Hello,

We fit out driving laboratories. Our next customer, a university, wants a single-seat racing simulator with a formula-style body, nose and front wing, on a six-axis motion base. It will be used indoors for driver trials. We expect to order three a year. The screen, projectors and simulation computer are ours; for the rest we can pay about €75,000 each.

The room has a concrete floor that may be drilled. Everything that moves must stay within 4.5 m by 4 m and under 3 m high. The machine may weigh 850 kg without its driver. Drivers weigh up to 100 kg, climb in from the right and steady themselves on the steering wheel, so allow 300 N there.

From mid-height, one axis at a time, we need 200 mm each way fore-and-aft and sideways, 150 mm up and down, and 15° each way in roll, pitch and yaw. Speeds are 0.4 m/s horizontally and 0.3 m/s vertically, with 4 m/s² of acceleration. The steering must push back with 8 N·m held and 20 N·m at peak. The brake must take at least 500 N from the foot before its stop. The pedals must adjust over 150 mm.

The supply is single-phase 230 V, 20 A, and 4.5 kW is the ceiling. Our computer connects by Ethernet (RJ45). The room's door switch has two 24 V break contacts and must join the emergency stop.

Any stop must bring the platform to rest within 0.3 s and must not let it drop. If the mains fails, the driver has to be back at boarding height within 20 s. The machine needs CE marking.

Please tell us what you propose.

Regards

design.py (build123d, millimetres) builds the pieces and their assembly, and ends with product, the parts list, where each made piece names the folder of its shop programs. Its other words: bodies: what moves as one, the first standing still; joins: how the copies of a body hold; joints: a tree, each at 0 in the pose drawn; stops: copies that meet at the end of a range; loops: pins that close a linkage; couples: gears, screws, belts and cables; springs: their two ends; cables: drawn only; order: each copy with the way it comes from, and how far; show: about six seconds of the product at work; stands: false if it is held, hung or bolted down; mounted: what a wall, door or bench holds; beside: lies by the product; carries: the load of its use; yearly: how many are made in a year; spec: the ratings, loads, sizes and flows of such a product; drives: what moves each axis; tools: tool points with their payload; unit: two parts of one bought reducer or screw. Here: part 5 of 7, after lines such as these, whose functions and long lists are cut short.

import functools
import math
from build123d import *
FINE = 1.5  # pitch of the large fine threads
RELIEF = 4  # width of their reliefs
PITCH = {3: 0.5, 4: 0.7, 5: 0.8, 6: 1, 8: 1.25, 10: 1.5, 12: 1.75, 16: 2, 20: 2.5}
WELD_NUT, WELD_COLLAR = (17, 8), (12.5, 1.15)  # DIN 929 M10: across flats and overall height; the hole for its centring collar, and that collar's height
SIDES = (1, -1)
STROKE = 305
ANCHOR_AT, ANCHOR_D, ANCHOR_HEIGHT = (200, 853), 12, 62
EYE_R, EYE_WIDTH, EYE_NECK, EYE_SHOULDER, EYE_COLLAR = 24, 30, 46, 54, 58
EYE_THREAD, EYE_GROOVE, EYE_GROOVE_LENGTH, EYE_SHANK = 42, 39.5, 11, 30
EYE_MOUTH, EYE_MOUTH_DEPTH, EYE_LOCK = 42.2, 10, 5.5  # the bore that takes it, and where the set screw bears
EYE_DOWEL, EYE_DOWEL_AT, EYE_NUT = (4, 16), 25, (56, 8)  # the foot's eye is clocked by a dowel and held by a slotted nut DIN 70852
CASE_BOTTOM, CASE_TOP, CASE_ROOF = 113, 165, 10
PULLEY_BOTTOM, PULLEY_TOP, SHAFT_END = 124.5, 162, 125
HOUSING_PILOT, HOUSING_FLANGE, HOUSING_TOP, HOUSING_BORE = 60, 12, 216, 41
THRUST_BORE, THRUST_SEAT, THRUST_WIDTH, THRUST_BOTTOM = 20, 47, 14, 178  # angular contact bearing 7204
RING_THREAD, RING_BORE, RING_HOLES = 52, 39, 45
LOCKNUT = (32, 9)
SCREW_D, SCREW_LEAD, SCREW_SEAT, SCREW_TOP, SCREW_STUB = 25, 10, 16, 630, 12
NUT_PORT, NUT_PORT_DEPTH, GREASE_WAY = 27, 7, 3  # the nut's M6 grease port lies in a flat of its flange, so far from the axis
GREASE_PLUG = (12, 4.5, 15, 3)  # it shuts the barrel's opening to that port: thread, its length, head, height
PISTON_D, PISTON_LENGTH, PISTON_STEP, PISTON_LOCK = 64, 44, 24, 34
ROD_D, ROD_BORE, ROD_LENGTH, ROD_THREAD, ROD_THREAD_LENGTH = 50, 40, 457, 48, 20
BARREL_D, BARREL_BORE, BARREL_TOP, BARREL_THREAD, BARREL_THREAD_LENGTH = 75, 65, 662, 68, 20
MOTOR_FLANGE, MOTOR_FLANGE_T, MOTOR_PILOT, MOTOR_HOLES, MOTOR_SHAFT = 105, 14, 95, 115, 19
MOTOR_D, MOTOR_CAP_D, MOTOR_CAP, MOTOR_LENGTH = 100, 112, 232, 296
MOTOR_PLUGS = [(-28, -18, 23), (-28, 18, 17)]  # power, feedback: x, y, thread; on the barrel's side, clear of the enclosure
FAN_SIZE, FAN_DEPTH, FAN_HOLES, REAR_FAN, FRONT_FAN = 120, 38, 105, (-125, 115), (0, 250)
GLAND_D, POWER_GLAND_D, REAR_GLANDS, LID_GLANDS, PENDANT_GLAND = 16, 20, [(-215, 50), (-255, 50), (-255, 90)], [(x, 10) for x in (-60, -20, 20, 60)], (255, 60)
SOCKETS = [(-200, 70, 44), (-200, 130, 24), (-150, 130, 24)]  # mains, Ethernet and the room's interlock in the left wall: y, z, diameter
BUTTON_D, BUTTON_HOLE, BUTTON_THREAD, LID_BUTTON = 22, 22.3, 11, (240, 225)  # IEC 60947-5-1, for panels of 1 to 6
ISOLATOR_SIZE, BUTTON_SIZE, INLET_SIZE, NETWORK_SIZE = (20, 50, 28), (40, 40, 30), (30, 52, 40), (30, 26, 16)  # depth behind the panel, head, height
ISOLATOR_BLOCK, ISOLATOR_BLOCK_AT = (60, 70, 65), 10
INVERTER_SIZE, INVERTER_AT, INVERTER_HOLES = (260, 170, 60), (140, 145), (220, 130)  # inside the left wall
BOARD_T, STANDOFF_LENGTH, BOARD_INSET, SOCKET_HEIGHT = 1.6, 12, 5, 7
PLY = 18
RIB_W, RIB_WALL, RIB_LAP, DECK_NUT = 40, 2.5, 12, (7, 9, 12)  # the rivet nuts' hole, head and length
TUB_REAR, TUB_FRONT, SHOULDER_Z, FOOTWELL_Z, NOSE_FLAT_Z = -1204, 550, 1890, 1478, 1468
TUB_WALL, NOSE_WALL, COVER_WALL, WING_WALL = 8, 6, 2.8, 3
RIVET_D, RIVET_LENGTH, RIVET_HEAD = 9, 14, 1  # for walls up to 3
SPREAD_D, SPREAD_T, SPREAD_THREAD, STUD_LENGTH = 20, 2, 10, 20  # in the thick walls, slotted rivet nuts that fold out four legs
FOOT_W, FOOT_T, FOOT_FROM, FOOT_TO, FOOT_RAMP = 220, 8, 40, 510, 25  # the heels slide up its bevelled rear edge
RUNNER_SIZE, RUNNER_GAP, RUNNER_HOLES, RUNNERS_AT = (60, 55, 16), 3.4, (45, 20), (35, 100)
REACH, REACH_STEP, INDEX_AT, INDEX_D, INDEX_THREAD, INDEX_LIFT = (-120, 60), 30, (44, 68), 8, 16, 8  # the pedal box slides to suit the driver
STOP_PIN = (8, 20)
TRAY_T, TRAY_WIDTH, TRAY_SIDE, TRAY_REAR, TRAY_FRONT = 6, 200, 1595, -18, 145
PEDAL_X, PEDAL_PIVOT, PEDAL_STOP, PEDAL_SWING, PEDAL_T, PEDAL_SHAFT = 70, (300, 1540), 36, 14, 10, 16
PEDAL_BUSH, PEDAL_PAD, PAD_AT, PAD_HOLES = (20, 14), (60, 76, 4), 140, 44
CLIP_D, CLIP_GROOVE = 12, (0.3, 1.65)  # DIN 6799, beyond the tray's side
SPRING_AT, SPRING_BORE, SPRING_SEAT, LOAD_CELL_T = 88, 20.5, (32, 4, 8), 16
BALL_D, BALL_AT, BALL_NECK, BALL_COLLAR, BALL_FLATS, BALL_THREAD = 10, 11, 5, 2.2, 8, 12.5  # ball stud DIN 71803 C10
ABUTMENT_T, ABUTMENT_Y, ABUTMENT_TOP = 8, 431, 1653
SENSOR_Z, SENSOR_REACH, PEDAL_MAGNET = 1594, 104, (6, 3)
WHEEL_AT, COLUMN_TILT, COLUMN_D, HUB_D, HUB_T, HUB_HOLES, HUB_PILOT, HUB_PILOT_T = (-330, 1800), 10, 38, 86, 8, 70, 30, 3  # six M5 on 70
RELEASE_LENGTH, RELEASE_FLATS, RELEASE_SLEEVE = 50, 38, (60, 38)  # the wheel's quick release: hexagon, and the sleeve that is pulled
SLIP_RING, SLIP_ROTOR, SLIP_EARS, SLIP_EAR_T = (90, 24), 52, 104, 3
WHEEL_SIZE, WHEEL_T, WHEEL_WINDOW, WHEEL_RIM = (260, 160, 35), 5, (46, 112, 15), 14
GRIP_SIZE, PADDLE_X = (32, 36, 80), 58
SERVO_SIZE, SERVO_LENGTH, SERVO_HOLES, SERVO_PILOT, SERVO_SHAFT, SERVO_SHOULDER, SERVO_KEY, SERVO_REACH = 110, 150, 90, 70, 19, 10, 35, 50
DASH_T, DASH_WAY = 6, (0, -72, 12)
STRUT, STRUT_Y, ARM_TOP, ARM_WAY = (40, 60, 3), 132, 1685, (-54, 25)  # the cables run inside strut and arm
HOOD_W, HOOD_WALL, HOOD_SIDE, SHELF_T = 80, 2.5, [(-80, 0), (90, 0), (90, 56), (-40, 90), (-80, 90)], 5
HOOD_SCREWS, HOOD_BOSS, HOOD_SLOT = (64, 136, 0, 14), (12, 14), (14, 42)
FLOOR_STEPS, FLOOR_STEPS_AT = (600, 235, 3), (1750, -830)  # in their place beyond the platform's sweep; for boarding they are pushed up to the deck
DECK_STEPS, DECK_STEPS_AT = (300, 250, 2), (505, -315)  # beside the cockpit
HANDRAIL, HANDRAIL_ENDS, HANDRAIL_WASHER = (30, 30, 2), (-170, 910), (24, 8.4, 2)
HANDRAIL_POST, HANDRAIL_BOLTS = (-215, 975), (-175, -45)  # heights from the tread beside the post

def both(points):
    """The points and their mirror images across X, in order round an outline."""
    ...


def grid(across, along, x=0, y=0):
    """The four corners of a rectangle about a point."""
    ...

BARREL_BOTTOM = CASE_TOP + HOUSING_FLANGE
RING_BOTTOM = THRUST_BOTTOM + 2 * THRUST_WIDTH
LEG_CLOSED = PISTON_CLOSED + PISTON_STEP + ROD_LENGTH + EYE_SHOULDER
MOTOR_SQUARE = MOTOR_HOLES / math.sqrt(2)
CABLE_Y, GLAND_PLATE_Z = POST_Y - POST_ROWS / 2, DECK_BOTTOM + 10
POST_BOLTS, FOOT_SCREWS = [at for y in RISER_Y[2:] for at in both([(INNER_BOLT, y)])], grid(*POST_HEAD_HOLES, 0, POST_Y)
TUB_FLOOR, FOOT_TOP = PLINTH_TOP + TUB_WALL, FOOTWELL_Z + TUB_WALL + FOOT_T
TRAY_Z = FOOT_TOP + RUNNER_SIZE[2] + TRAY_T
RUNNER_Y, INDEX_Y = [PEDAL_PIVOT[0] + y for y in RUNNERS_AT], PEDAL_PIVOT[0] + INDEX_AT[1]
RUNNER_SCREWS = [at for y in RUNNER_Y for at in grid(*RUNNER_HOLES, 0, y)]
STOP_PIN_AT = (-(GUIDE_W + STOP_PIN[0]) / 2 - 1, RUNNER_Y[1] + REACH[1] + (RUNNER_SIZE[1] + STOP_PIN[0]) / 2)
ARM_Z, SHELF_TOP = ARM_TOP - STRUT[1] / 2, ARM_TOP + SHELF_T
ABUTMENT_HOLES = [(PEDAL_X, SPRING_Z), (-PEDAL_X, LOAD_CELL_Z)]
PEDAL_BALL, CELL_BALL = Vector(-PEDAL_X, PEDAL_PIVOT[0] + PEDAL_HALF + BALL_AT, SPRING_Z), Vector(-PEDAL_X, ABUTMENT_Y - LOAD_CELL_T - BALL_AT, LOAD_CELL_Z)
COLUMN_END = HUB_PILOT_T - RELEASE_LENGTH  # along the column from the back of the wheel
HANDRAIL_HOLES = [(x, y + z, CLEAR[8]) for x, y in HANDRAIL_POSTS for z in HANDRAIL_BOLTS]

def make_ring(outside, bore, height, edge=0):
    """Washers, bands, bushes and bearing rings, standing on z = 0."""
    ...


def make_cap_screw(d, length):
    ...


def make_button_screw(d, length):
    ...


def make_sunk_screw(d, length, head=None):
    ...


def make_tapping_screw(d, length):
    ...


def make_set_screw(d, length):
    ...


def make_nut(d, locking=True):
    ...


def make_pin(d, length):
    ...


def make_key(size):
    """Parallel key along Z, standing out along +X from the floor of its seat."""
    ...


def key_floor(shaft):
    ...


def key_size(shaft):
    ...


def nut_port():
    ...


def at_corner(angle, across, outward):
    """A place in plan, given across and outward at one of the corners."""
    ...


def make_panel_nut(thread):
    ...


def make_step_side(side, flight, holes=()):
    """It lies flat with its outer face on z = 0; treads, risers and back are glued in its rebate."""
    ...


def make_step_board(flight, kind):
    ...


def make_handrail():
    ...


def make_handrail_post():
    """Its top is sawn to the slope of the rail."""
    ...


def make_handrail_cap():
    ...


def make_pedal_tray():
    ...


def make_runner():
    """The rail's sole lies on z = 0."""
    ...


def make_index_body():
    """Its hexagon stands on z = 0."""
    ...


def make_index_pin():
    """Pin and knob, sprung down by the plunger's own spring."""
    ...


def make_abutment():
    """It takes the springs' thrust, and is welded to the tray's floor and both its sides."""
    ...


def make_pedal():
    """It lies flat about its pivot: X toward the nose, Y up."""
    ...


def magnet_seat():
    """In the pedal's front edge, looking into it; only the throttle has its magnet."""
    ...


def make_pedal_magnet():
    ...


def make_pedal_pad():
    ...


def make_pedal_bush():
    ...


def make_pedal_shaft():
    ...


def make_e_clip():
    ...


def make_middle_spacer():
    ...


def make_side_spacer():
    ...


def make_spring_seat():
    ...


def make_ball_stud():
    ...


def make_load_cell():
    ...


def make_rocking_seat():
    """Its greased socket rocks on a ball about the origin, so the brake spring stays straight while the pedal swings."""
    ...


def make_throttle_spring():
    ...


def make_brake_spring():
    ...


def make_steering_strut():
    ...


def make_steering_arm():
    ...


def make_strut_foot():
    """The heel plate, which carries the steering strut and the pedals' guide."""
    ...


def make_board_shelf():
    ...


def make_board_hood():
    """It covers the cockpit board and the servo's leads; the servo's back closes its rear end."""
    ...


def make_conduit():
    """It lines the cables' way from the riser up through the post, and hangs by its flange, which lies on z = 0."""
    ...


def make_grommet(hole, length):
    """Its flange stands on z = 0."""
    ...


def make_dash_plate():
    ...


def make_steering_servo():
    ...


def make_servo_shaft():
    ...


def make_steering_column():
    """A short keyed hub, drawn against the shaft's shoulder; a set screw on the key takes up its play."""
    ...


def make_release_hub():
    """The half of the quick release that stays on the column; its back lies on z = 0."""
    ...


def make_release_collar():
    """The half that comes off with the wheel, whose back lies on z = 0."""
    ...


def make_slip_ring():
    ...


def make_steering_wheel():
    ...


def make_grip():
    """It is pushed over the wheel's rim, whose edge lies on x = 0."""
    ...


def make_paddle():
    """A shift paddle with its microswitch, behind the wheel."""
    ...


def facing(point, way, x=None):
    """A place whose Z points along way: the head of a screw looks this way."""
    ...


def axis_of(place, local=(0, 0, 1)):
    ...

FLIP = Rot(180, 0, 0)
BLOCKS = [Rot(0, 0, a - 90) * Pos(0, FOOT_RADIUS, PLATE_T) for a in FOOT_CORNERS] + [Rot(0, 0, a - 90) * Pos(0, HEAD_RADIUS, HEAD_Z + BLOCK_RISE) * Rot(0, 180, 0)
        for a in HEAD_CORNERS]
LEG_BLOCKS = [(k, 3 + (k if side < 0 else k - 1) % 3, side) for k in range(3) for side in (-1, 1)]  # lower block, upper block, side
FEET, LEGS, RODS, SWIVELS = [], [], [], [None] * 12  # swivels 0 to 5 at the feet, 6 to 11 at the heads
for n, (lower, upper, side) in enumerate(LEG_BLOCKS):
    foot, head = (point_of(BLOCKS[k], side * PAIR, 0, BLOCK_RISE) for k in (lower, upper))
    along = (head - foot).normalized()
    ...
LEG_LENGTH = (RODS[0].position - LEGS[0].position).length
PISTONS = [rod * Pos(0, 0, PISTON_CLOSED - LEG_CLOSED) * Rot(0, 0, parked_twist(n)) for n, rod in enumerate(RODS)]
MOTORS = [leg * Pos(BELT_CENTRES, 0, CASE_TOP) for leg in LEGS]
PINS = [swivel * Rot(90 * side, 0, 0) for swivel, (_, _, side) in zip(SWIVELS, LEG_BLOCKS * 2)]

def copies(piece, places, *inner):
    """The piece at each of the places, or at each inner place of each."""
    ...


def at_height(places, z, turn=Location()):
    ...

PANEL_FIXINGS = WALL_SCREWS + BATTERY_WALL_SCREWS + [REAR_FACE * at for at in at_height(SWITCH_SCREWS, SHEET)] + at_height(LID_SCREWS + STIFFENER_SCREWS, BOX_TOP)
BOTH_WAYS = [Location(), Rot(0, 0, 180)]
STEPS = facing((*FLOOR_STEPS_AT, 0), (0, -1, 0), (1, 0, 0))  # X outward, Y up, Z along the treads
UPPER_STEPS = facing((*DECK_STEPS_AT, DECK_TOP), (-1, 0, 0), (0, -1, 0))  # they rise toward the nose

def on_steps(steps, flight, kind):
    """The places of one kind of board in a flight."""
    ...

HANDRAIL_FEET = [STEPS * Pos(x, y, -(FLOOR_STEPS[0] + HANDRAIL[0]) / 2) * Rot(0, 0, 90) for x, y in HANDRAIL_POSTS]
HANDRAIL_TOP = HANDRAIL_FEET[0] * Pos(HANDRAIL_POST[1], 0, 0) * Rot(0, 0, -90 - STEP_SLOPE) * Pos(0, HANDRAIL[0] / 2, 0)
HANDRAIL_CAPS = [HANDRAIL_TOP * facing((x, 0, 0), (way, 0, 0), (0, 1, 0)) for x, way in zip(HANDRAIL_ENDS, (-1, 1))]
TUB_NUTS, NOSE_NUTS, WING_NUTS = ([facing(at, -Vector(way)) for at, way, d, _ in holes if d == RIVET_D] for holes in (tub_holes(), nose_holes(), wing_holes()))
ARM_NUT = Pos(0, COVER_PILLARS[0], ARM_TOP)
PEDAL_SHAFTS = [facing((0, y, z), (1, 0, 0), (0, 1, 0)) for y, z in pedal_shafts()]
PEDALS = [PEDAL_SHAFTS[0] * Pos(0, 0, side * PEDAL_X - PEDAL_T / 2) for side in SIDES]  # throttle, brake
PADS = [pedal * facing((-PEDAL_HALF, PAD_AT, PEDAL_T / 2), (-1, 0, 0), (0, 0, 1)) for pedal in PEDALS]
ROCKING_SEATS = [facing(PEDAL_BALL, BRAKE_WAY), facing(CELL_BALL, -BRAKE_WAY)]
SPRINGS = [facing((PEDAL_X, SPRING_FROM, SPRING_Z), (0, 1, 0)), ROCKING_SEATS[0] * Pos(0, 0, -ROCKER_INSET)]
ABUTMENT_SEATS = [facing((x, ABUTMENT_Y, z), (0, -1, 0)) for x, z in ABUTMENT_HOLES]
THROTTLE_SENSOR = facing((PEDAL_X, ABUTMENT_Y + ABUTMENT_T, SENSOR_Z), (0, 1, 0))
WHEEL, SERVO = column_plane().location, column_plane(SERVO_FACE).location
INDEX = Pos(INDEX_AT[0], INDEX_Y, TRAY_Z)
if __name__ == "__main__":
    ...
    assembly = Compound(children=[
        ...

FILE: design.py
        *copies(make_runner(), [Pos(0, y, FOOT_TOP) for y in RUNNER_Y]),  # Runner
        *copies(make_cap_screw(4, 10), at_height(RUNNER_SCREWS, TRAY_Z)),  # Runner screw
        Pos(*STOP_PIN_AT, FOOT_TOP - FOOT_T) * make_pin(*STOP_PIN),  # Stop pin-1
        INDEX * make_index_body(),  # Index body-1
        INDEX * make_index_pin(),  # Index pin-1
        make_pedal_tray(),  # Pedal tray-1
        make_abutment(),  # Abutment-1
        *copies(make_pedal_shaft(), PEDAL_SHAFTS),  # Pedal shaft
        *copies(make_e_clip(), PEDAL_SHAFTS, *[turn * Pos(0, 0, TRAY_WIDTH / 2 + CLIP_GROOVE[0] + 0.03) for turn in (Location(), FLIP)]),  # Shaft clip
        PEDAL_SHAFTS[0] * Pos(0, 0, PEDAL_BUSH[1] / 2 + 0.2 - PEDAL_X) * make_middle_spacer(),  # Middle spacer-1
        *copies(make_side_spacer(), PEDAL_SHAFTS[:1], *[turn * Pos(0, 0, PEDAL_X + PEDAL_BUSH[1] / 2 + 0.2) for turn in (Location(), FLIP)]),  # Side spacer
        *copies(make_pedal(), PEDALS),  # Pedal
        *copies(make_pedal_bush(), PEDALS, Pos(0, 0, (PEDAL_T - PEDAL_BUSH[1]) / 2)),  # Pedal bush
        PEDALS[0] * magnet_seat().location * make_pedal_magnet(),  # Throttle magnet-1
        *copies(make_pedal_pad(), PADS),  # Pedal pad
        *copies(make_sunk_screw(4, 12), PADS, *[Pos(0, side * PAD_HOLES / 2, PEDAL_PAD[2]) for side in SIDES]),  # Pad screw
        *copies(make_spring_seat(), [SPRINGS[0] * Pos(0, 0, -SPRING_SEAT[1]), ABUTMENT_SEATS[0]]),  # Spring seat
        ABUTMENT_SEATS[1] * make_load_cell(),  # Load cell-1
        facing(PEDAL_BALL, (0, 1, 0)) * Pos(0, 0, -BALL_AT) * make_ball_stud(),  # Ball stud-1
        *copies(make_rocking_seat(), ROCKING_SEATS),  # Rocking seat
        SPRINGS[0] * make_throttle_spring(),  # Throttle spring-1
        SPRINGS[1] * make_brake_spring(),  # Brake spring-1
        THROTTLE_SENSOR * Pos(0, 0, -SENSOR_REACH) * make_pin(12, SENSOR_REACH + 10),  # Throttle sensor-1
        *copies(make_panel_nut(12), [THROTTLE_SENSOR], Location(), Pos(0, 0, -ABUTMENT_T) * FLIP),  # Sensor nut
        Pos(0, 0, FOOT_TOP - FOOT_T) * make_strut_foot(),  # Strut foot-1
        *copies(make_sunk_screw(8, 25), at_height(FOOT_SCREWS, FOOT_TOP)),  # Foot screw
        Pos(0, CABLE_Y, FOOTWELL_Z) * make_conduit(),  # Conduit-1
        facing((0, STRUT_Y, 0), (0, 1, 0), (0, 0, 1)) * make_steering_strut(),  # Steering strut-1

        Pos(0, 0, ARM_Z) * Rot(0, 0, 90) * make_steering_arm(),  # Steering arm-1
        Pos(0, 0, ARM_TOP) * make_board_shelf(),  # Board shelf-1
        Pos(0, ARM_WAY[0], SHELF_TOP) * make_grommet(ARM_WAY[1], SHELF_T + STRUT[2] + 1),  # Grommet-1
        Pos(0, 0, SHELF_TOP) * make_board_hood(),  # Board hood-1
        *copies(make_tapping_screw(4.2, 16), at_height(grid(*HOOD_SCREWS), ARM_TOP, FLIP)),  # Hood screw
        SERVO * make_dash_plate(),  # Dash plate-1
        SERVO * Pos(*DASH_WAY[:2], DASH_T) * make_grommet(DASH_WAY[2], DASH_T + 1),  # Dash grommet-1
        SERVO * make_steering_servo(),  # Steering servo-1
        SERVO * make_servo_shaft(),  # Servo shaft-1
        *copies(make_cap_screw(8, 16), [SERVO], *at_height(grid(SERVO_HOLES, SERVO_HOLES), DASH_T)),  # Servo screw
        WHEEL * make_steering_column(),  # Steering column-1
        SERVO * Pos(key_floor(SERVO_SHAFT), 0, SERVO_KEY) * make_key(key_size(SERVO_SHAFT)),  # Column key-1
        SERVO * facing((key_floor(SERVO_SHAFT) + key_size(SERVO_SHAFT) + 6, 0, SERVO_KEY), (1, 0, 0)) * make_set_screw(6, 6),  # Column screw-1
        WHEEL * Pos(0, 0, COLUMN_END) * make_ring(22, 6.6, 2),  # Column washer-1
        WHEEL * Pos(0, 0, COLUMN_END + 2) * make_cap_screw(6, 16),  # Column end screw-1
        SERVO * Pos(0, 0, DASH_T) * make_slip_ring(),  # Slip ring-1
        SERVO * Pos(0, 0, SERVO_SHOULDER) * make_ring(SLIP_ROTOR, COLUMN_D, SLIP_RING[1] - 3),  # Slip ring rotor-1
        *copies(make_button_screw(4, 8), [SERVO], *at_height(both([(SLIP_EARS / 2, 0)]), DASH_T + SLIP_EAR_T)),  # Slip ring screw
        WHEEL * Pos(0, 0, -RELEASE_LENGTH) * make_release_hub(),  # Release hub-1
        *copies(make_button_screw(5, 16), [WHEEL * Pos(0, 0, HUB_T - RELEASE_LENGTH)], *PolarLocations(HUB_HOLES / 2, 6, 30)),  # Release screw
        WHEEL * make_release_collar(),  # Release collar-1
        WHEEL * make_steering_wheel(),  # Steering wheel-1
        *copies(make_button_screw(5, 12), [WHEEL * Pos(0, 0, WHEEL_T)], *PolarLocations(HUB_HOLES / 2, 6, 30), *GridLocations(2 * PADDLE_X, 24, 2, 2)),  # Wheel screw
        *copies(make_grip(), [WHEEL * way for way in BOTH_WAYS], Pos(WHEEL_SIZE[0] / 2, 0, WHEEL_T / 2)),  # Grip
        *copies(make_paddle(), [WHEEL * way for way in BOTH_WAYS], Pos(PADDLE_X, 0, 0)),  # Paddle
        STEPS * Pos(0, 0, -FLOOR_STEPS[0] / 2) * make_step_side(1, FLOOR_STEPS, HANDRAIL_HOLES),  # Far stringer-1
        STEPS * Pos(0, 0, FLOOR_STEPS[0] / 2) * Rot(0, 180, 0) * make_step_side(-1, FLOOR_STEPS),  # Near stringer-1
        on_steps(STEPS, FLOOR_STEPS, "top")[0] * make_step_board(FLOOR_STEPS, "top"),  # Top tread-1
        *copies(make_step_board(FLOOR_STEPS, "low"), on_steps(STEPS, FLOOR_STEPS, "low")),  # Low tread
        on_steps(STEPS, FLOOR_STEPS, "back")[0] * make_step_board(FLOOR_STEPS, "back"),  # Step back-1
        *copies(make_step_board(FLOOR_STEPS, "riser"), on_steps(STEPS, FLOOR_STEPS, "riser")),  # Step riser
        *copies(make_handrail_post(), HANDRAIL_FEET),  # Handrail post
        HANDRAIL_TOP * make_handrail(),  # Handrail-1
        *copies(make_handrail_cap(), HANDRAIL_CAPS),  # Handrail cap
        *copies(make_cap_screw(8, 60), HANDRAIL_FEET, *[Pos(x, 0, -HANDRAIL[0] / 2) * FLIP for x in HANDRAIL_BOLTS]),  # Handrail screw
        *copies(make_ring(*HANDRAIL_WASHER), HANDRAIL_FEET, *[Pos(x, 0, HANDRAIL[0] / 2 + PLY) for x in HANDRAIL_BOLTS]),  # Handrail washer
        *copies(make_nut(8), HANDRAIL_FEET, *[Pos(x, 0, HANDRAIL[0] / 2 + PLY + HANDRAIL_WASHER[2]) for x in HANDRAIL_BOLTS]),  # Handrail nut
        UPPER_STEPS * Pos(0, 0, -DECK_STEPS[0] / 2) * make_step_side(1, DECK_STEPS),  # Deck far stringer-1
        UPPER_STEPS * Pos(0, 0, DECK_STEPS[0] / 2) * Rot(0, 180, 0) * make_step_side(-1, DECK_STEPS),  # Deck near stringer-1
        on_steps(UPPER_STEPS, DECK_STEPS, "top")[0] * make_step_board(DECK_STEPS, "top"),  # Deck top tread-1
        on_steps(UPPER_STEPS, DECK_STEPS, "low")[0] * make_step_board(DECK_STEPS, "low"),  # Deck low tread-1
        on_steps(UPPER_STEPS, DECK_STEPS, "back")[0] * make_step_board(DECK_STEPS, "back"),  # Deck step back-1
        *copies(make_step_board(DECK_STEPS, "riser"), on_steps(UPPER_STEPS, DECK_STEPS, "riser")),  # Deck step riser
    ])


# ---------------------------------------------------------------- the product

def made(name, material, finish, **more):
    return {name: {"folder": name.lower().replace(" ", "_"), "material": material, "finish": finish, **more}}


def bought(name, what, finish=None, grams=None, **more):
    return {name: {"bought": what, **({"finish": finish} if finish else {}), **({"grams": grams} if grams else {}), **more}}


def thread(male, d, start, end, pitch=None, at=(0, 0)):
    return {"male": male, "d": d, "pitch": pitch or PITCH[d], "from": [*at, start], "to": [*at, end]}


def of(name, n, each=1):
    """The copies of a piece that belong to the n-th leg, joint or corner."""
    return [f"{name}-{n * each + k + 1}" for k in range(each)]


def first(name, count):
    return of(name, 0, count)


def one(name, n):
    return f"{name}-{n + 1}"


def put(names, way=None, travel=None):
    return {"put": [names] if isinstance(names, str) else names, **({"from": list(way), "travel": travel} if way else {})}


def put_along(names, *moves):
    """A step whose way in has corners; the moves lead out from its place."""
    return {"put": names, "path": [list(move) for move in moves]}


def group(name, *steps):
    return {"group": name, "steps": list(steps)}


TOP, BELOW, AHEAD, BEHIND, RIGHT, LEFT = (0, 0, 1), (0, 0, -1), (0, 1, 0), (0, -1, 0), (1, 0, 0), (-1, 0, 0)
STEEL, ALLOY, BLACK, GREY, WHITE = "mild steel S235", "aluminium 6061-T6", "#1b1b1b paint", "#3c3c3e paint", "#f0f0f4 plastic"
MOTOR_UNIT = "brushless servomotor 325 V 1.1 kW, 3.5 Nm, 10 Nm peak, 3000 rpm, with resolver and 24 V 9 Nm holding brake"
SCREW_UNIT = "ball screw 25 x 10 with preloaded flange nut, ends machined"
SWIVEL_UNIT = "tapered roller bearing 32006 with a flanged cup, 30 x 55 x 17, greased behind a Nilos ring"
THRUST_UNIT = "angular contact ball bearing 7204, sealed, 20 x 47 x 14"
JUNCTION_UNIT = "sensor junction box, four inputs, IP65"

BASE_PIECES = {
    **made("Floor plate", STEEL, BLACK),
    **made("Corner block", "aluminium A356", BLACK),
    **made("Clevis", "alloy steel 42CrMo4", "blackened steel"),
    **made("Swivel spacer", "steel C45", "zinc steel"),
    **made("Joint pin", "case-hardening steel 16MnCr5", "steel"),
    **made("Thrust washer", "phosphor bronze", "bronze"),
    **made("Eye", "steel C45", "blackened steel", threads=[thread(True, EYE_THREAD, EYE_SHOULDER + EYE_SHANK, EYE_SHOULDER + EYE_GROOVE_LENGTH, FINE)]),
    **made("Foot cup", ALLOY, BLACK),
    **made("Belt cover", ALLOY, BLACK),
    **made("Belt case", ALLOY, BLACK),
    **made("Bearing housing", "steel C45", "blackened steel", threads=[thread(True, BARREL_THREAD, BARREL_BOTTOM + BARREL_THREAD_LENGTH - 1, BARREL_BOTTOM + RELIEF, FINE),
                                                                        thread(False, RING_THREAD, HOUSING_TOP, RING_BOTTOM + RELIEF - 1, FINE)]),
    **made("Clamp ring", "steel C45", "blackened steel", threads=[thread(True, RING_THREAD, 0, HOUSING_TOP - RING_BOTTOM, FINE)]),
    **made("Lower buffer", "TPU", "black rubber"),
    **made("Upper buffer", "TPU", "black rubber"),
    **made("Screw sleeve", "acetal (POM)", "white plastic"),
    **made("Piston", ALLOY, "aluminium", threads=[thread(False, ROD_THREAD, PISTON_LENGTH, PISTON_STEP + RELIEF, FINE)]),
    **made("Rod", "steel C45", "#2c2c2e chrome", threads=[thread(True, ROD_THREAD, 0, ROD_THREAD_LENGTH, FINE),
                                                          thread(False, EYE_THREAD, ROD_LENGTH - EYE_MOUTH_DEPTH, ROD_LENGTH - EYE_SHANK - 1, FINE)]),
    **made("Barrel", ALLOY, BLACK, threads=[thread(False, BARREL_THREAD, BARREL_BOTTOM, BARREL_BOTTOM + BARREL_THREAD_LENGTH, FINE),
                                            thread(False, BARREL_THREAD, BARREL_TOP, BARREL_TOP - BARREL_THREAD_LENGTH, FINE)]),
    **made("Barrel head", ALLOY, BLACK, threads=[thread(True, BARREL_THREAD, BARREL_TOP - BARREL_THREAD_LENGTH + 1, BARREL_TOP - RELIEF, FINE)]),
    **made("Rod bush", "phosphor bronze", "bronze"),
    **made("Sensor rail", "aluminium 6063-T6", BLACK),
    **made("Guard", STEEL, BLACK),
    **{k: v for name in ("Corner plate", "Rear beam", "Side beam", "Front beam", "Corner beam", "Beam cap", "Beam sleeve") for k, v in made(name, STEEL, BLACK).items()},
    **bought("Anchor", "wedge anchor M12, the part above the floor", "zinc steel", 55, threads=[thread(True, ANCHOR_D, ANCHOR_HEIGHT, 0)]),  # 70 more lie in the concrete
    **bought("Anchor washer", "ISO7089 M12"),
    **bought("Anchor nut", "ISO4032 M12"),
    **bought("Dowel", "ISO2338 8x24"),
    **bought("Block washer", "ISO7089 M12", "blackened steel"),
    **bought("Block screw", "ISO4762 M12x30", "blackened steel"),
    **bought("Swivel cup", SWIVEL_UNIT, "steel", 80),
    **bought("Swivel cone", SWIVEL_UNIT, "steel", 100),
    **bought("Swivel nut", "ISO7040 M20", "brass"),
    **bought("Pin washer", "heavy washer DIN 7349 M12", "zinc steel", 27),
    **bought("Pin nut", "ISO7040 M12"),
    **bought("Needle bearing", "drawn cup needle roller bearing HK2030, 20 x 26 x 30, packed with grease", "steel", 35),
    **bought("Eye dowel", "ISO2338 4x16"),
    **bought("Cup dowel", "ISO2338 6x16"),
    **bought("Eye nut", "slotted round nut DIN 70852 M42 x 1.5", "zinc steel", 60, threads=[thread(False, EYE_THREAD, 0, EYE_NUT[1], FINE)]),
    **bought("Rod set screw", "ISO4026 M4x5"),
    **bought("Piston set screw", "ISO4026 M6x6"),
    **bought("Tie screw", "ISO4762 M8x120"),
    **bought("Belt cover screw", "ISO4762 M5x16", "blackened steel"),
    **bought("Motor", MOTOR_UNIT, BLACK, 7500, threads=[*(thread(False, 8, 0, MOTOR_FLANGE_T, at=at) for at in grid(MOTOR_SQUARE, MOTOR_SQUARE)),
                                                        *(thread(True, d, MOTOR_LENGTH + 14, MOTOR_LENGTH, 1, (x, y)) for x, y, d in MOTOR_PLUGS)]),
    **bought("Motor shaft", MOTOR_UNIT, "steel", 950, threads=[thread(False, 6, SHAFT_END - CASE_TOP, SHAFT_END - CASE_TOP + 16)]),
    **bought("Motor washer", "ISO7089 M8"),
    **bought("Motor screw", "ISO4762 M8x25"),
    **bought("Tension screw", "ISO4017 M5x16"),
    **bought("Power plug", "keyed circular power plug M23, 6 poles, 20 A", "#2a2a2a plastic", 70, threads=[thread(False, MOTOR_PLUGS[0][2], 0, 14, 1)]),
    **bought("Feedback plug", "keyed circular signal plug M17, 12 poles", "#2a2a2a plastic", 45, threads=[thread(False, MOTOR_PLUGS[1][2], 0, 14, 1)]),
    **bought("Cable tie", "cable tie 4.8 x 430", "white plastic", 3, material="PA6", flexible=True),
    **bought("Foot tie", "cable tie 4.8 x 370", "black plastic", 3, material="PA6", flexible=True),
    **bought("Motor pulley", "toothed pulley HTD 24-5M-25, flanged, bore 19 with keyway, hub end turned to 24 x 1.5", "steel", 190),
    **bought("Screw pulley", "toothed pulley HTD 36-5M-25, bore 16 with keyway, hub end turned to 24 x 1.5", "steel", 460),
    **bought("Motor key", "parallel key DIN 6885 A 6x6x25", "steel", 7),
    **bought("Screw key", "parallel key DIN 6885 A 5x5x25", "steel", 5),
    **bought("End washer", "large washer DIN 440 M6", "zinc steel", 5),
    **bought("End screw", "ISO4762 M6x16"),
    **bought("Belt", "toothed belt HTD 385-5M-25", "black rubber", 35, material="rubber"),
    **bought("Thrust outer ring", THRUST_UNIT, "steel", 60),
    **bought("Thrust inner ring", THRUST_UNIT, "steel", 50),
    **bought("Locknut", "self-locking shaft nut KMK 4, M20 x 1", "steel", 30, threads=[thread(False, THRUST_BORE, 0, LOCKNUT[1], 1)]),
    **bought("Ball screw", SCREW_UNIT, "steel", 1600,
             threads=[thread(True, THRUST_BORE, PULLEY_TOP, THRUST_BOTTOM + 1, 1), thread(False, 6, SHAFT_END, SHAFT_END + 16),
                      thread(False, 6, SCREW_TOP + 20, SCREW_TOP + 4)]),
    **bought("Ball nut", SCREW_UNIT, "steel", 540,
             threads=[{"male": False, "d": 6, "pitch": 1, "from": list(nut_port().origin), "to": list(nut_port().offset(-NUT_PORT_DEPTH).origin)}]),
    **bought("Nut screw", "ISO4762 M5x20"),
    **bought("Guide band", "PTFE guide band 15 x 1.5", "#6b5a3c plastic", 20, material="PTFE", flexible=True),
    **bought("Magnet band", "rubber-bonded NdFeB magnet band 6 x 1.75, Br 0.6 T, magnetised across its width", "black rubber", 7, material="rubber"),
    **bought("Wiper", "metal-cased rod wiper 50 x 58 x 7", "black rubber", 18, material="rubber NBR"),
    **bought("Grease nipple", "grease nipple DIN 71412 A M6", "zinc steel", 4, threads=[thread(True, 6, 0, -5)]),
    **bought("Head plug", "ISO4026 M4x5"),
    **bought("Nut nipple", "funnel grease nipple DIN 3405 A M6", "zinc steel", 2, threads=[thread(True, 6, 0, -5)]),
    **bought("Grease plug", "blanking plug M12 x 1.5, short thread", "black plastic", 1, threads=[thread(True, GREASE_PLUG[0], 0, -GREASE_PLUG[1], FINE)]),
    **bought("Breather", "sintered bronze breather M5", "bronze", 3, threads=[thread(True, 5, 0, -4)]),
    **bought("Rail screw", "ISO7380 M4x6", "blackened steel"),
    **bought("End sensor", "magnetic cylinder sensor 24 V PNP, with its own slot clamp", "black plastic", 10),
    **bought("Overtravel switch", "magnetic reed switch 24 V, normally closed, with its own slot clamp", "black plastic", 10),
    **bought("Junction box", JUNCTION_UNIT, "#2a2a2a paint", 230),
    **bought("Junction lid", JUNCTION_UNIT, "#a02030 paint", 20),
    **bought("Guard screw", "ISO4762 M5x16"),
}


def swivel_copies(n):
    return [c for name, each in (("Clevis", 1), ("Swivel cone", 2), ("Swivel spacer", 1), ("Swivel nut", 1), ("Joint pin", 1), ("Thrust washer", 2), ("Pin washer", 1),
                                 ("Pin nut", 1)) for c in of(name, n, each)]


def leg_bodies(n):
    members = lambda *pieces: [c for piece in pieces for c in (of(piece, n) if isinstance(piece, str) else of(piece[0], n, piece[1]))]
    washers, screws = of("End washer", n, 3), of("End screw", n, 3)
    return {
        f"foot swivel {n + 1}": swivel_copies(n),
        f"barrel {n + 1}": members("Eye", "Needle bearing", "Eye dowel", "Eye nut", "Foot cup", ("Cup dowel", 2), "Foot tie", ("Tie screw", 4), "Belt cover",
                                   ("Belt cover screw", 3), "Belt case", "Motor", ("Motor washer", 4), ("Motor screw", 4), "Tension screw", "Power plug", "Feedback plug",
                                   "Cable tie", "Belt", "Bearing housing", ("Thrust outer ring", 2), "Clamp ring",
                                   "Lower buffer", "Barrel", "Barrel head", "Rod bush", "Upper buffer", "Wiper", "Grease nipple", "Head plug", "Grease plug", ("Breather", 2),
                                   "Sensor rail", ("Rail screw", 2), ("End sensor", 2), ("Overtravel switch", 2), "Guard", "Junction box", "Junction lid", ("Guard screw", 2)),
        f"rotor {n + 1}": members("Motor shaft", "Motor pulley", "Motor key") + washers[:1] + screws[:1],
        f"screw {n + 1}": members("Ball screw", "Screw pulley", "Screw key", ("Thrust inner ring", 2), "Locknut", "Screw sleeve") + washers[1:] + screws[1:],
        f"rod {n + 1}": members("Ball nut", "Nut nipple", ("Nut screw", 4), "Piston", "Guide band", "Magnet band", "Rod", "Piston set screw", ("Rod set screw", 2))
                        + [one("Eye", n + 6), one("Needle bearing", n + 6)],
        f"head swivel {n + 1}": swivel_copies(n + 6),
    }


def joint(name, on, moves, place, axis=TOP, kind="hinge", **more):
    return {"name": name, "type": kind, "on": on, "moves": moves, "at": list(place.position), "axis": list(axis_of(place, axis)), **more}


def leg_joints(n):
    """Swivels and pins have no stops and are given no range: the strokes keep them within 29 and 24 degrees at the foot, 40 and 34 at the head"""
    k = n + 1
    return [
        joint(f"foot swivel {k}", "base", f"foot swivel {k}", SWIVELS[n]),
        joint(f"foot pin {k}", f"foot swivel {k}", f"barrel {k}", PINS[n]),
        joint(f"leg {k}", f"barrel {k}", f"rod {k}", LEGS[n], kind="turn-slide",
              range={"slide": [LEG_CLOSED - LEG_LENGTH, LEG_CLOSED + STROKE - LEG_LENGTH], "turn": [-30, 30]}),
        joint(f"screw {k}", f"barrel {k}", f"screw {k}", LEGS[n] * Pos(0, 0, THRUST_BOTTOM + THRUST_WIDTH)),
        joint(f"rotor {k}", f"barrel {k}", f"rotor {k}", MOTORS[n]),
        joint(f"head pin {k}", f"rod {k}", f"head swivel {k}", PINS[n + 6]),
    ]


def leg_joins(n):
    pairs = [("Lower buffer", "Barrel", "press"), ("Upper buffer", "Barrel", "press"), ("Rod bush", "Barrel head", "press"), ("Wiper", "Barrel head", "press"),
             ("Magnet band", "Piston", "glue"), ("Cable tie", "Motor", "tie"), ("Foot tie", "Foot cup", "tie"), ("Eye dowel", "Eye", "press")]
    sensors = [[c, one("Sensor rail", n), "clamp"] for name in ("End sensor", "Overtravel switch") for c in of(name, n, 2)]
    return [[one(a, n), one(b, n), how] for a, b, how in pairs] + sensors + [[dowel, one("Foot cup", n), "press"] for dowel in of("Cup dowel", n, 2)]


def pinning(n):
    """The steps that close a clevis on its eye; the self-locking nut is set so that the eye turns without end play."""
    head = axis_of(PINS[n])
    return [put(one("Joint pin", n), head, 90), put(one("Pin washer", n), -head, 28), put(one("Pin nut", n), -head, 28)]


def leg_order(n):
    k, up, out, side = n + 1, axis_of(LEGS[n]), axis_of(LEGS[n], LEFT), axis_of(LEGS[n], AHEAD)
    washers, screws = of("End washer", n, 3), of("End screw", n, 3)
    c = lambda name: one(name, n)
    eye = lambda m: group(f"eye {m + 1}", put(one("Eye", m)), put(one("Needle bearing", m), axis_of(PINS[m]), 32),
                          *(put(washer, axis_of(PINS[m]) * side, 10) for washer, side in zip(of("Thrust washer", m, 2), SIDES)))
    return [
        group(f"spindle {k}", put([c("Ball screw"), c("Ball nut")]), put(c("Piston"), up, 260), put(of("Nut screw", n, 4), -up, 30), put(c("Screw sleeve"), up, 25),
              put(washers[2], up, 5), put(screws[2], up, 20), put(c("Rod"), up, 220), put(c("Piston set screw"), axis_of(PISTONS[n], RIGHT), 10),
              put(c("Nut nipple"), axis_of(PISTONS[n], BEHIND), 10), {"put": [c("Guide band"), c("Magnet band")], "in_place": "wound"}),
        group(f"head {k}", put(c("Barrel head")), put(c("Rod bush"), -up, 65), put(c("Wiper"), up, 10), put(c("Grease nipple"), up, 10), put(c("Head plug"), out, 10)),
        group(f"motor {k}", put([c("Motor"), c("Motor shaft")]), put(c("Motor key"), -out, 10), put([c("Power plug"), c("Feedback plug")], up, 20),
              {"put": [c("Cable tie")], "in_place": "tied"}),
        # Both pulleys are laid in the belt, and the three go on their shafts together while the motor stands in its slots' near end
        group(f"belt drive {k}", put(c("Belt")), put_along([c("Motor pulley")], out * 90, up * 45), put(c("Screw pulley"), up, 45)),
        eye(n), eye(n + 6),
        group(f"foot {k}", put(f"@eye {k}"), put(c("Eye dowel"), up, 45), put(c("Foot cup"), up, 35), put(c("Eye nut"), up, 45), put(of("Cup dowel", n, 2), up, 12),
              {"put": [c("Foot tie")], "in_place": "tied"}),
        group(f"leg {k}",
              put(c("Bearing housing")), put(c("Tension screw"), -out, 15),
              *(put(list(rings), up, 50) for rings in zip(of("Thrust outer ring", n, 2), of("Thrust inner ring", n, 2))),
              put(c("Clamp ring"), up, 20), put(c("Lower buffer"), up, 5), put(f"@spindle {k}", up, 115), put(c("Locknut"), -up, 60), put(c("Screw key"), -out, 10),
              put(c("Barrel"), up, 720), put(c("Upper buffer"), up, 280), put(f"@head {k}", up, 265), put(f"@eye {k + 6}", up, 35),
              *(put(screw, axis_of(RODS[n], way), 10) for screw, way in zip(of("Rod set screw", n, 2), (RIGHT, LEFT))), put(c("Belt case"), -up, 45),
              put(f"@motor {k}", up, 60), put(of("Motor washer", n, 4), -up, 45), put(of("Motor screw", n, 4), -up, 70), put(f"@belt drive {k}", -up, 55),
              put(washers[:2], -up, 15), put(screws[:2], -up, 30),
              put(c("Belt cover"), -up, 5), put(of("Belt cover screw", n, 3), -up, 20), put(f"@foot {k}", -up, 20), put(of("Tie screw", n, 4), -up, 125),
              put(of("Breather", n, 2), side, 10), put(c("Grease plug"), -side, 10), put(c("Sensor rail"), out, 20), put(of("Rail screw", n, 2), out, 20),
              put(of("End sensor", n, 2) + of("Overtravel switch", n, 2), out, 15), put(c("Guard"), out, 10), put([c("Junction box"), c("Junction lid")], out, 70),
              put(of("Guard screw", n, 2), out, 70)),
    ]


def block_swivels(b):
    return [n + 6 * (b > 2) for n, blocks in enumerate(LEG_BLOCKS) if b in blocks[:2]]


def block_order(b):
    """A block gets its clevises on the bench; their nuts are tightened until the bearings have no play."""
    out, swivels = axis_of(BLOCKS[b], AHEAD), block_swivels(b)
    (front_cups, rear_cups), (front_cones, rear_cones) = ([[of(ring, n, 2)[k] for n in swivels] for k in range(2)] for ring in ("Swivel cup", "Swivel cone"))
    return [*(group(f"clevis {n + 1}", put(one("Clevis", n)), put(cone, out, 110)) for n, cone in zip(swivels, front_cones)),
            group(f"block {b + 1}", put(one("Corner block", b)), put(of("Dowel", b, 2), axis_of(BLOCKS[b], BELOW), 20), put(front_cups, -out, 20), put(rear_cups, out, 20),
                  *(put(f"@clevis {n + 1}", -out, 145) for n in swivels), put(rear_cones, out, 65),
                  *(put([one(name, n) for n in swivels], out, 80) for name in ("Swivel spacer", "Swivel nut")))]


def block_screws(b, travel):
    return [put(of(name, b, 4), axis_of(BLOCKS[b]), travel) for name in ("Block washer", "Block screw")]


BEAMS = ["Rear beam-1", "Corner beam-1", "Side beam-1", "Front beam-1", "Side beam-2", "Corner beam-2"]
UPPER_FRAME = BEAMS + first("Corner plate", 3) + first("Beam cap", 2) + first("Beam sleeve", 4)
HEAD_BLOCKS = [c for b in (3, 4, 5) for name, each in (("Corner block", 1), ("Dowel", 2), ("Block washer", 4), ("Block screw", 4))
               for c in of(name, b, each)] + of("Swivel cup", 1, 12)
BASE_JOINS = [
    *(join for n in range(6) for join in leg_joins(n)),
    *([one("Needle bearing", n), one("Eye", n), "press"] for n in range(12)),
    *([of("Swivel cone", n, 2)[0], one("Clevis", n), "press"] for n in range(12)),
    *([dowel, one("Corner block", b), "press"] for b in range(6) for dowel in of("Dowel", b, 2)),
    *([cup, one("Corner block", b), "press"] for b in range(6) for n in block_swivels(b) for cup in of("Swivel cup", n, 2)),
    *([a, b, "weld"] for a, b in zip(BEAMS, BEAMS[1:] + BEAMS[:1])),  # MAG, in a jig
    *([one("Corner plate", k), BEAMS[(2 * k + m) % 6], "weld"] for k in range(3) for m in range(3)),
    *([cap, "Rear beam-1", "weld"] for cap in first("Beam cap", 2)),
    *([sleeve, BEAMS[k], "weld"] for sleeve, k in zip(first("Beam sleeve", 4), (0, 2, 4, 0))),
]
FLOOR_ORDER = [
    *(step for b in range(6) for step in block_order(b)),
    *(step for n in range(6) for step in leg_order(n)),
    group("upper frame", put(BEAMS[0]), *(put(beam, TOP, 90) for beam in BEAMS[1:]), put(first("Corner plate", 3), BELOW, 10), put("Beam cap-1", RIGHT, 10),
          put("Beam cap-2", LEFT, 10), put(first("Beam sleeve", 4), TOP, 90)),
    put("Floor plate-1"), put(first("Anchor", 6), TOP, 20), put(first("Anchor washer", 6), TOP, 60), put(first("Anchor nut", 6), TOP, 60),
    *(step for b in range(3) for step in (put(f"@block {b + 1}", TOP, 70), *block_screws(b, 160))),
]
LEG_ORDER = [  # the legs lie in an assembly stand until the upper frame is bolted on
    *(step for n in range(6) for step in (put(f"@leg {n + 1}", axis_of(LEGS[n]), 70), *pinning(n))),
    *(step for b in (3, 4, 5) for step in (put(f"@block {b + 1}", axis_of(BLOCKS[b], AHEAD), 70), *(step for n in block_swivels(b) for step in pinning(n)))),
    put("@upper frame", TOP, 20), *(step for b in (3, 4, 5) for step in block_screws(b, 40)),
]

SERVO_UNIT = "direct-drive steering servomotor 230 V 400 W, 10 Nm, 25 Nm peak, with absolute SSI encoder and built-in drive with an enable input and two-channel safe torque off"
SLIP_UNIT = "through-bore slip ring, bore 38, four ways 24 V 2 A, with its own shaft clamp"
RELEASE_UNIT = "steering wheel quick release, six M5 on 70, with four contacts"
GUIDE_UNIT = "wide linear ball guide MGW15, rail 330 long with two carriages"
INDEX_UNIT = "spring-loaded index plunger M16 x 1.5, pin 8"
HARNESS_UNIT = "four-point racing harness, 50 webbing, with rotary buckle and steel end plates for M10, the lap plates on pivot bushes"
CLIPS_ON = ", with its own rail clip"
SKIRTS = ["Right skirt", "Right front skirt", "Front skirt", "Left front skirt", "Left skirt", "Rear skirt"]
PLINTH_WALLS = ["Plinth right wall", "Plinth right cheek", "Plinth front wall", "Plinth left cheek", "Plinth left wall"]
DECK_PANELS = ["Rear deck", "Middle deck", "Front deck"]
STRINGERS = ["Far stringer", "Near stringer", "Deck far stringer", "Deck near stringer"]
TREADS = ["Step back", "Step riser", "Low tread", "Top tread", "Deck step back", "Deck step riser", "Deck low tread", "Deck top tread"]
SWITCHGEAR = ["Breaker-1", "Breaker-2", "Contactor-1", "Contactor-2", "Safety relay-1", "Controller-1", "Terminal block-1", "Control supply-1", "Charger-1", "Battery terminals-1"]


def several(names, material, finish):
    return {k: v for name in names for k, v in made(name, material, finish).items()}


def through_panel(name, what, finish, grams, d, behind, nut):
    """A bought part with a threaded neck, and the nut that holds it in its panel."""
    return {**bought(name, what, finish, grams, threads=[thread(True, d, 0, -behind, FINE)]),
            **bought(nut, f"panel nut M{d} x {FINE}", "black plastic", 5, threads=[thread(False, d, 0, 4, FINE)])}


def singles(names):
    return [f"{name}-1" for name in names]


ENCLOSURE_PIECES = {
    **several(["Front wall", "Rear wall", "Right wall", "Left wall", "Enclosure lid", "Lid stiffener", "Battery tray", "Battery end", "Battery lid", "Battery strap"],
              "steel DC01", "#26262a paint"),
    **made("Switch plate", "steel DC01", "#55564e paint"),
    **made("Chassis", STEEL, "zinc steel"),
    **made("Brake board", "FR4", "green plastic"),
    **bought("Drive", "servo drive for a 325 V DC bus, 6 A, 15 A peak, resolver and limit inputs, safe torque off, EtherCAT", "#8c9096 paint", 1900),
    **bought("DC supply", "DC bus supply 230 V to 325 V, 14 A, 60 A peak, with brake chopper", "#8c9096 paint", 4800),
    **bought("Braking resistor", "braking resistor 22 ohm 300 W with thermal cut-out", "aluminium", 650),
    **bought("Mains filter", "mains filter 250 V 30 A", "zinc steel", 700),
    **bought("Inverter", "standby inverter 24 V to 230 V 800 W, with a 32 A transfer relay, a relay that earths its neutral, a mains-fail contact and a remote-on input",
             "#8c9096 paint", 2600, threads=[thread(False, 4, 0, 8, at=at) for at in grid(*INVERTER_HOLES)]),
    **bought("DIN rail", "top-hat rail EN 60715, 35 x 7.5", "zinc steel", 160),
    **bought("Breaker", "residual-current circuit breaker C20, 30 mA type B, two poles and two auxiliary contacts" + CLIPS_ON, "light grey plastic", 280),
    **bought("Contactor", "contactor 32 A, 24 V coil, mirror contact" + CLIPS_ON, "light grey plastic", 520),
    **bought("Safety relay", "two-channel safety relay 24 V, with three instant contacts and 6 A contacts delayed by 0.3 and 0.5 s" + CLIPS_ON, "yellow plastic", 200),
    **bought("Controller", "real-time motion controller 24 V 15 W, EtherCAT, two Ethernet ports, RS-485 and 16 I/O" + CLIPS_ON, "#8c9096 paint", 650),
    **bought("Terminal block", "fused terminal block with earth terminals, 32 A" + CLIPS_ON, "light grey plastic", 180),
    **bought("Control supply", "power supply 230 V to 24 V 10 A" + CLIPS_ON, "aluminium", 900),
    **bought("Charger", "battery charger and DC backup unit 24 V 20 A, with a shutdown input and a deep-discharge cut-off" + CLIPS_ON, "aluminium", 600),
    **bought("Battery terminals", "terminal block for 16 mm2, 76 A, two poles and a tap with a 15 A fuse" + CLIPS_ON, "light grey plastic", 130),
    **bought("Battery", "sealed lead-acid battery 12 V 18 Ah", "black plastic", 5400),
    **bought("Battery fuse", "battery terminal fuse 50 A, with its own clamp", "red plastic", 30),
    **bought("Battery packer", "self-adhesive foam block", "black rubber", 15, material="foam"),
    **bought("Fan", "axial fan 120 x 38, 24 V 6 W", "black plastic", 250, threads=[thread(False, 4, 0, FAN_DEPTH, at=at) for at in grid(FAN_HOLES, FAN_HOLES)]),
    **bought("Fan guard", "finger guard for a 120 fan", "black plastic", 25),
    **through_panel("Isolator", "lockable rotary handle for an isolator", "black plastic", 50, BUTTON_D, ISOLATOR_BLOCK_AT, "Switch nut"),
    **bought("Contact block", "isolator switch block 250 V 63 A, three poles, each good for 63 A of battery current, with its own clip", "light grey plastic", 260),
    **through_panel("Stop button", "emergency stop button 24 V, two break contacts, for panels of 1 to 6 mm", "red plastic", 70, BUTTON_D, BUTTON_THREAD, "Switch nut"),
    **through_panel("Mains inlet", "keyed mains inlet 250 V 32 A, two poles and earth", "blue plastic", 150, SOCKETS[0][2], INLET_SIZE[0], "Inlet nut"),
    **through_panel("Network socket", "RJ45 Ethernet panel socket", "black plastic", 25, SOCKETS[1][2], NETWORK_SIZE[0], "Socket nut"),
    **through_panel("Interlock socket", "keyed panel socket, 4 poles, 24 V", "black plastic", 25, SOCKETS[2][2], NETWORK_SIZE[0], "Socket nut"),
    **through_panel("Gland", "cable gland M16 x 1.5 for 4 to 10 mm", "black plastic", 10, GLAND_D, 8, "Gland nut"),
    **through_panel("Power gland", "cable gland M20 x 1.5 for 7 to 13 mm", "black plastic", 15, POWER_GLAND_D, 8, "Power gland nut"),
    **bought("Stop pendant", "hand-held emergency stop switch 24 V, two break contacts, with its own cable gland", "yellow plastic", 260),
    **bought("Board spacer", "male and female board spacer M3 x 12", "brass", 2, threads=[thread(True, 3, 0, -4.5), thread(False, 3, STANDOFF_LENGTH, STANDOFF_LENGTH - 7)]),
    **bought("Board screw", "ISO4762 M3x6"),
    **bought("Unit screw", "ISO7380 M5x8"),
    **bought("Fan screw", "ISO7380 M4x16", "blackened steel"),
    **bought("Inverter screw", "ISO7380 M4x8"),
    **bought("Panel screw", "ISO7380 M4x8"),
    **bought("Panel nut", "CLINCH M4"),
    **bought("Earth stud", "STUD M5x12"),
    **bought("Earth lug", "toothed ring terminal M5", "brass", 0.5),
    **bought("Earth nut", "ISO4032 M5"),
    **bought("Strap screw", "ISO4762 M8x180"),
    **bought("Floor screw", "ISO7380 M5x12"),
}
DECK_PIECES = {
    **several(["Spine", "Rear rib", "Front rib", "Outrigger", "Short outrigger", "Cross rib", "Rib sleeve", "Frame boss", "Gland plate", "Riser", "Post", "Post cap",
               "Post head"], STEEL, BLACK),
    **several(["Plinth sleeve", "Tub sleeve"], STEEL, "zinc steel"),
    **several(["Handrail", "Handrail post", "Handrail cap"], STEEL, BLACK),
    **several([*DECK_PANELS, *SKIRTS, *PLINTH_WALLS, "Plinth top", "Rear plate", *STRINGERS, *TREADS], "plywood", GREY),
    **bought("Frame bolt", "ISO4762 M12x100"),
    **bought("Frame washer", "ISO7089 M12"),
    **bought("Deck nut", "blind rivet nut M5, countersunk head", "zinc steel", 2, threads=[thread(False, 5, 0, -DECK_NUT[2])]),
    **bought("Deck screw", "ISO10642 M5x30", GREY),
    **bought("Weld nut", "weld nut DIN 929 M10", "steel", 11, material=STEEL, threads=[thread(False, 10, -WELD_COLLAR[1], WELD_NUT[1] - WELD_COLLAR[1])]),
    **bought("Riser bolt", "ISO4762 M8x110"),
    **bought("Riser washer", "ISO7089 M8"),
    **bought("Riser nut", "ISO7040 M8"),
    **bought("Plinth screw", "WOOD 4x50", GREY),
    **bought("Handrail screw", "ISO4762 M8x60"),
    **bought("Handrail washer", "large washer ISO 7093 M8", "zinc steel", 6),
    **bought("Handrail nut", "ISO7040 M8"),
}
BODY_PIECES = {
    **several(["Tub", "Nose"], "HDPE", WHITE),
    **made("Wing", "HDPE", "#55565a plastic"),
    **made("Damper cover", "ABS", WHITE),
    **several(["Roll hoop", "Shoulder fin", "Keel"], "PA12", WHITE),
    **several(["Pylon", "Right flap", "Left flap"], "PA12", "#55565a plastic"),
    **several(["Right end plate", "Left end plate"], "aluminium 5052-H32", "#55565a paint"),
    **several(["Cover pillar", "Long pillar", "Spreader"], ALLOY, "aluminium"),
    **several(["Pylon sleeve", "Nose sleeve"], STEEL, "zinc steel"),
    **made("Hoop bracket", "aluminium 5052-H32", "aluminium"),
    **bought("Rivet nut", "blind rivet nut M6, flat head, grip 0.5 to 3", "zinc steel", 4, threads=[thread(False, 6, RIVET_HEAD, -RIVET_LENGTH)]),
    **{k: v for name, grip, wall in (("Tub nut", "7 to 12", TUB_WALL), ("Nose nut", "0.5 to 7", NOSE_WALL))
       for k, v in bought(name, f"slotted blind rivet nut M6 for plastics, grip {grip}", "zinc steel", 7, set=True,
                          threads=[thread(False, 6, -wall - SPREAD_T, -wall - SPREAD_T - SPREAD_THREAD)]).items()},
    **bought("Headrest", "foam headrest pad", "black rubber", 70, material="foam"),
    **bought("Camera", "ball camera 24 V, Ethernet, with an M6 foot", "black plastic", 60, threads=[thread(True, 6, 0, -STUD_LENGTH)]),
    **bought("Bulkhead screw", "TAPPING 4.8x19"),
    **bought("Nose screw", "ISO4762 M6x30"),
    **bought("Pylon screw", "ISO4762 M6x60"),
    **bought("End plate screw", "ISO7380 M6x16", "blackened steel"),
    **bought("Flap screw", "TAPPING 4.2x19", "blackened steel"),
    **bought("Fin screw", "TAPPING 4.2x16"),
    **bought("Cover screw", "ISO7380 M4x12"),
    **bought("Shoulder screw", "ISO7380 M6x25"),
    **bought("Hoop washer", "large washer ISO 7093 M6", "blackened steel", 3),
    **bought("Hoop screw", "ISO7380 M6x20", "blackened steel"),
    **bought("Clinch nut", "CLINCH M6"),
    **bought("Keel screw", "ISO4762 M6x30"),
    **bought("Nose washer", "large washer DIN 440 M6", "zinc steel", 5),
    **bought("Body washer", "ISO7089 M6"),
}
COCKPIT_PIECES = {
    **several(["Seat", "Steering wheel"], "aluminium 5052-H32", BLACK),
    **made("Abutment", STEEL, BLACK, threads=[{"male": False, "d": 6, "pitch": 1, "from": [x, ABUTMENT_Y, z], "to": [x, ABUTMENT_Y + ABUTMENT_T, z]}
                                              for x, z in ABUTMENT_HOLES]),
    **several(["Seat stay", "Seat yoke", "Pedal tray", "Steering strut", "Steering arm", "Board shelf"], STEEL, BLACK),
    **several(["Strut foot", "Dash plate"], "structural steel S355", BLACK),
    **made("Hip pad", "foam", "black rubber"),
    **made("Steering column", "steel C45", "blackened steel"),
    **several(["Pedal", "Pedal pad", "Spring seat"], ALLOY, "aluminium"),
    **made("Pedal shaft", "alloy steel 42CrMo4", "blackened steel"),
    **several(["Pedal bush", "Rocking seat"], "phosphor bronze", "bronze"),
    **several(["Middle spacer", "Side spacer"], "acetal (POM)", "black plastic"),
    **several(["Throttle spring", "Brake spring"], "spring steel", "steel"),
    **several(["Grip", "Conduit", "Board hood"], "PA12", "black plastic"),
    **made("Cockpit board", "FR4", "green plastic"),
    **bought("Cushion", "foam seat liner, 30 thick", "black rubber", 450, material="foam"),
    **bought("Harness", HARNESS_UNIT, "#b01820 plastic", 800, material="fabric"),
    **bought("Shoulder plate", HARNESS_UNIT, "zinc steel", 80, material=STEEL),
    **bought("Lap plate", HARNESS_UNIT, "zinc steel", 95, material=STEEL),
    **bought("Harness bolt", "ISO4762 M10x25"),
    **bought("Harness nut", "ISO7040 M10"),
    **bought("Guide rail", GUIDE_UNIT, "steel", 940),
    **bought("Runner", GUIDE_UNIT, "steel", 150, threads=[thread(False, 4, RUNNER_SIZE[2], RUNNER_SIZE[2] - 5, at=at) for at in grid(*RUNNER_HOLES)]),
    **bought("Guide screw", "ISO4762 M4x12"),
    **bought("Runner screw", "ISO4762 M4x10"),
    **bought("Stop pin", "ISO2338 8x20"),
    **bought("Index body", INDEX_UNIT, "blackened steel", 40, threads=[thread(True, INDEX_THREAD, 0, FOOT_TOP + 2 - TRAY_Z, FINE)]),
    **bought("Index pin", INDEX_UNIT, "blackened steel", 35),
    **bought("Grommet", "rubber cable sleeve for a 25 hole", "black rubber", 3, material="rubber"),
    **bought("Dash grommet", "rubber cable grommet for a 12 hole", "black rubber", 1, material="rubber"),
    **bought("Button gasket", "rubber washer 22 x 32 x 2", "black rubber", 1, material="rubber"),
    **bought("Load cell", "button load cell 2 kN, 5 V bridge, with an M6 stud and a ball-ended button of 10", "steel", 90, threads=[thread(True, 6, -2, -9)]),
    **bought("Ball stud", "ball stud DIN 71803 C10, M6", "zinc steel", 9, threads=[thread(True, 6, 0, -BALL_THREAD)]),
    **bought("Throttle sensor", "magnetic distance sensor M12 x 1, 24 V, 0 to 10 V over 20 mm", "steel", 60, threads=[thread(True, 12, 2, SENSOR_REACH + 10, 1)]),
    **bought("Throttle magnet", "MAGNET 6x3"),
    **bought("Sensor nut", "sensor nut M12 x 1", "steel", 4, threads=[thread(False, 12, 0, 4, 1)]),

    **bought("Steering servo", SERVO_UNIT, BLACK, 6200, threads=[thread(False, 8, 0, -14, at=at) for at in grid(SERVO_HOLES, SERVO_HOLES)]),
    **bought("Servo shaft", SERVO_UNIT, "steel", 600, threads=[thread(False, 6, SERVO_REACH, SERVO_REACH - 16)]),
    **bought("Slip ring", SLIP_UNIT, "black plastic", 220),
    **bought("Slip ring rotor", SLIP_UNIT, "aluminium", 60),
    **bought("Slip ring screw", "ISO7380 M4x8"),
    **bought("Release hub", RELEASE_UNIT, "aluminium", 200),
    **bought("Release collar", RELEASE_UNIT, "aluminium", 260, threads=[thread(False, 5, 0, -HUB_T, at=at_corner(a, HUB_HOLES / 2, 0)) for a in range(0, 360, 60)]),
    **bought("Release screw", "ISO7380 M5x16"),
    **bought("Paddle", "shift paddle unit with microswitch, 5 V", "black plastic", 70, threads=[thread(False, 5, 0, -10, at=(0, side * 12)) for side in SIDES]),
    **bought("Seat screw", "ISO10642 M6x16"),
    **bought("Pan screw", "ISO10642 M6x10"),
    **bought("Yoke bolt", "ISO7380 M10x50"),
    **bought("Lap bolt", "ISO7380 M10x25"),
    **bought("Seat bolt", "ISO4762 M10x50"),
    **bought("Post bolt", "ISO4762 M10x40"),
    **bought("Foot screw", "ISO10642 M8x25"),
    **bought("Hood screw", "TAPPING 4.2x16"),
    **bought("Shaft clip", "DIN6799 12"),
    **bought("Pad screw", "ISO10642 M4x12"),
    **bought("Servo screw", "ISO4762 M8x16"),
    **bought("Column key", "parallel key DIN 6885 A 6x6x25", "steel", 7),
    **bought("Column screw", "ISO4026 M6x6"),
    **bought("Column washer", "large washer DIN 440 M6", "zinc steel", 5),
    **bought("Column end screw", "ISO4762 M6x16"),
    **bought("Wheel screw", "ISO7380 M5x12", "blackened steel"),
}

PANEL_SCREWS, FLOOR_SCREWS = first("Panel screw", len(PANEL_FIXINGS)), first("Floor screw", 8)
# The piece that each nut is set in
PANEL_NUTS = (["Right wall-1"] * 4 + ["Left wall-1"] * 4 + first("Battery end", 2) * 4 + ["Rear wall-1"] * 4 + ["Right wall-1"] * 3 + ["Left wall-1"] * 3
              + ["Lid stiffener-1"] * 3)
RIVETED = [*((one(name, k), shell, place) for name, shell, places in (("Tub nut", "Tub-1", TUB_NUTS), ("Nose nut", "Nose-1", NOSE_NUTS), ("Rivet nut", "Wing-1", WING_NUTS))
             for k, place in enumerate(places)), (one("Rivet nut", len(WING_NUTS)), "Steering arm-1", ARM_NUT)]
DECK_FRAME = [*first("Spine", 2), "Rear rib-1", "Front rib-1", *first("Outrigger", 4), *first("Short outrigger", 2), *first("Cross rib", 2)]
DECK_NUTS = ["Rear rib-1"] * 2 + ["Outrigger-1", "Outrigger-3", "Short outrigger-1", *["Front rib-1"] * 2, "Short outrigger-2", "Outrigger-4",
                                  "Outrigger-2"] + ["Rear rib-1"] * 2
CLINCH_NUTS = ["Hoop bracket-1"] * 4 + ["Seat stay-1"] * 2
RISER_NUTS = [first("Weld nut", 4), *(of("Weld nut", k, 2) for k in (2, 3, 4))]
FLOOR_BOARDS = ["Step back-1", *first("Step riser", 3), *first("Low tread", 2), "Top tread-1"]
DECK_BOARDS = ["Deck step back-1", *first("Deck step riser", 2), "Deck low tread-1", "Deck top tread-1"]
STEP_COPIES = [*singles(STRINGERS[:2]), *FLOOR_BOARDS, "Handrail-1", *first("Handrail post", 2), *first("Handrail cap", 2),
               *(c for name in ("Handrail screw", "Handrail washer", "Handrail nut") for c in first(name, 4))]
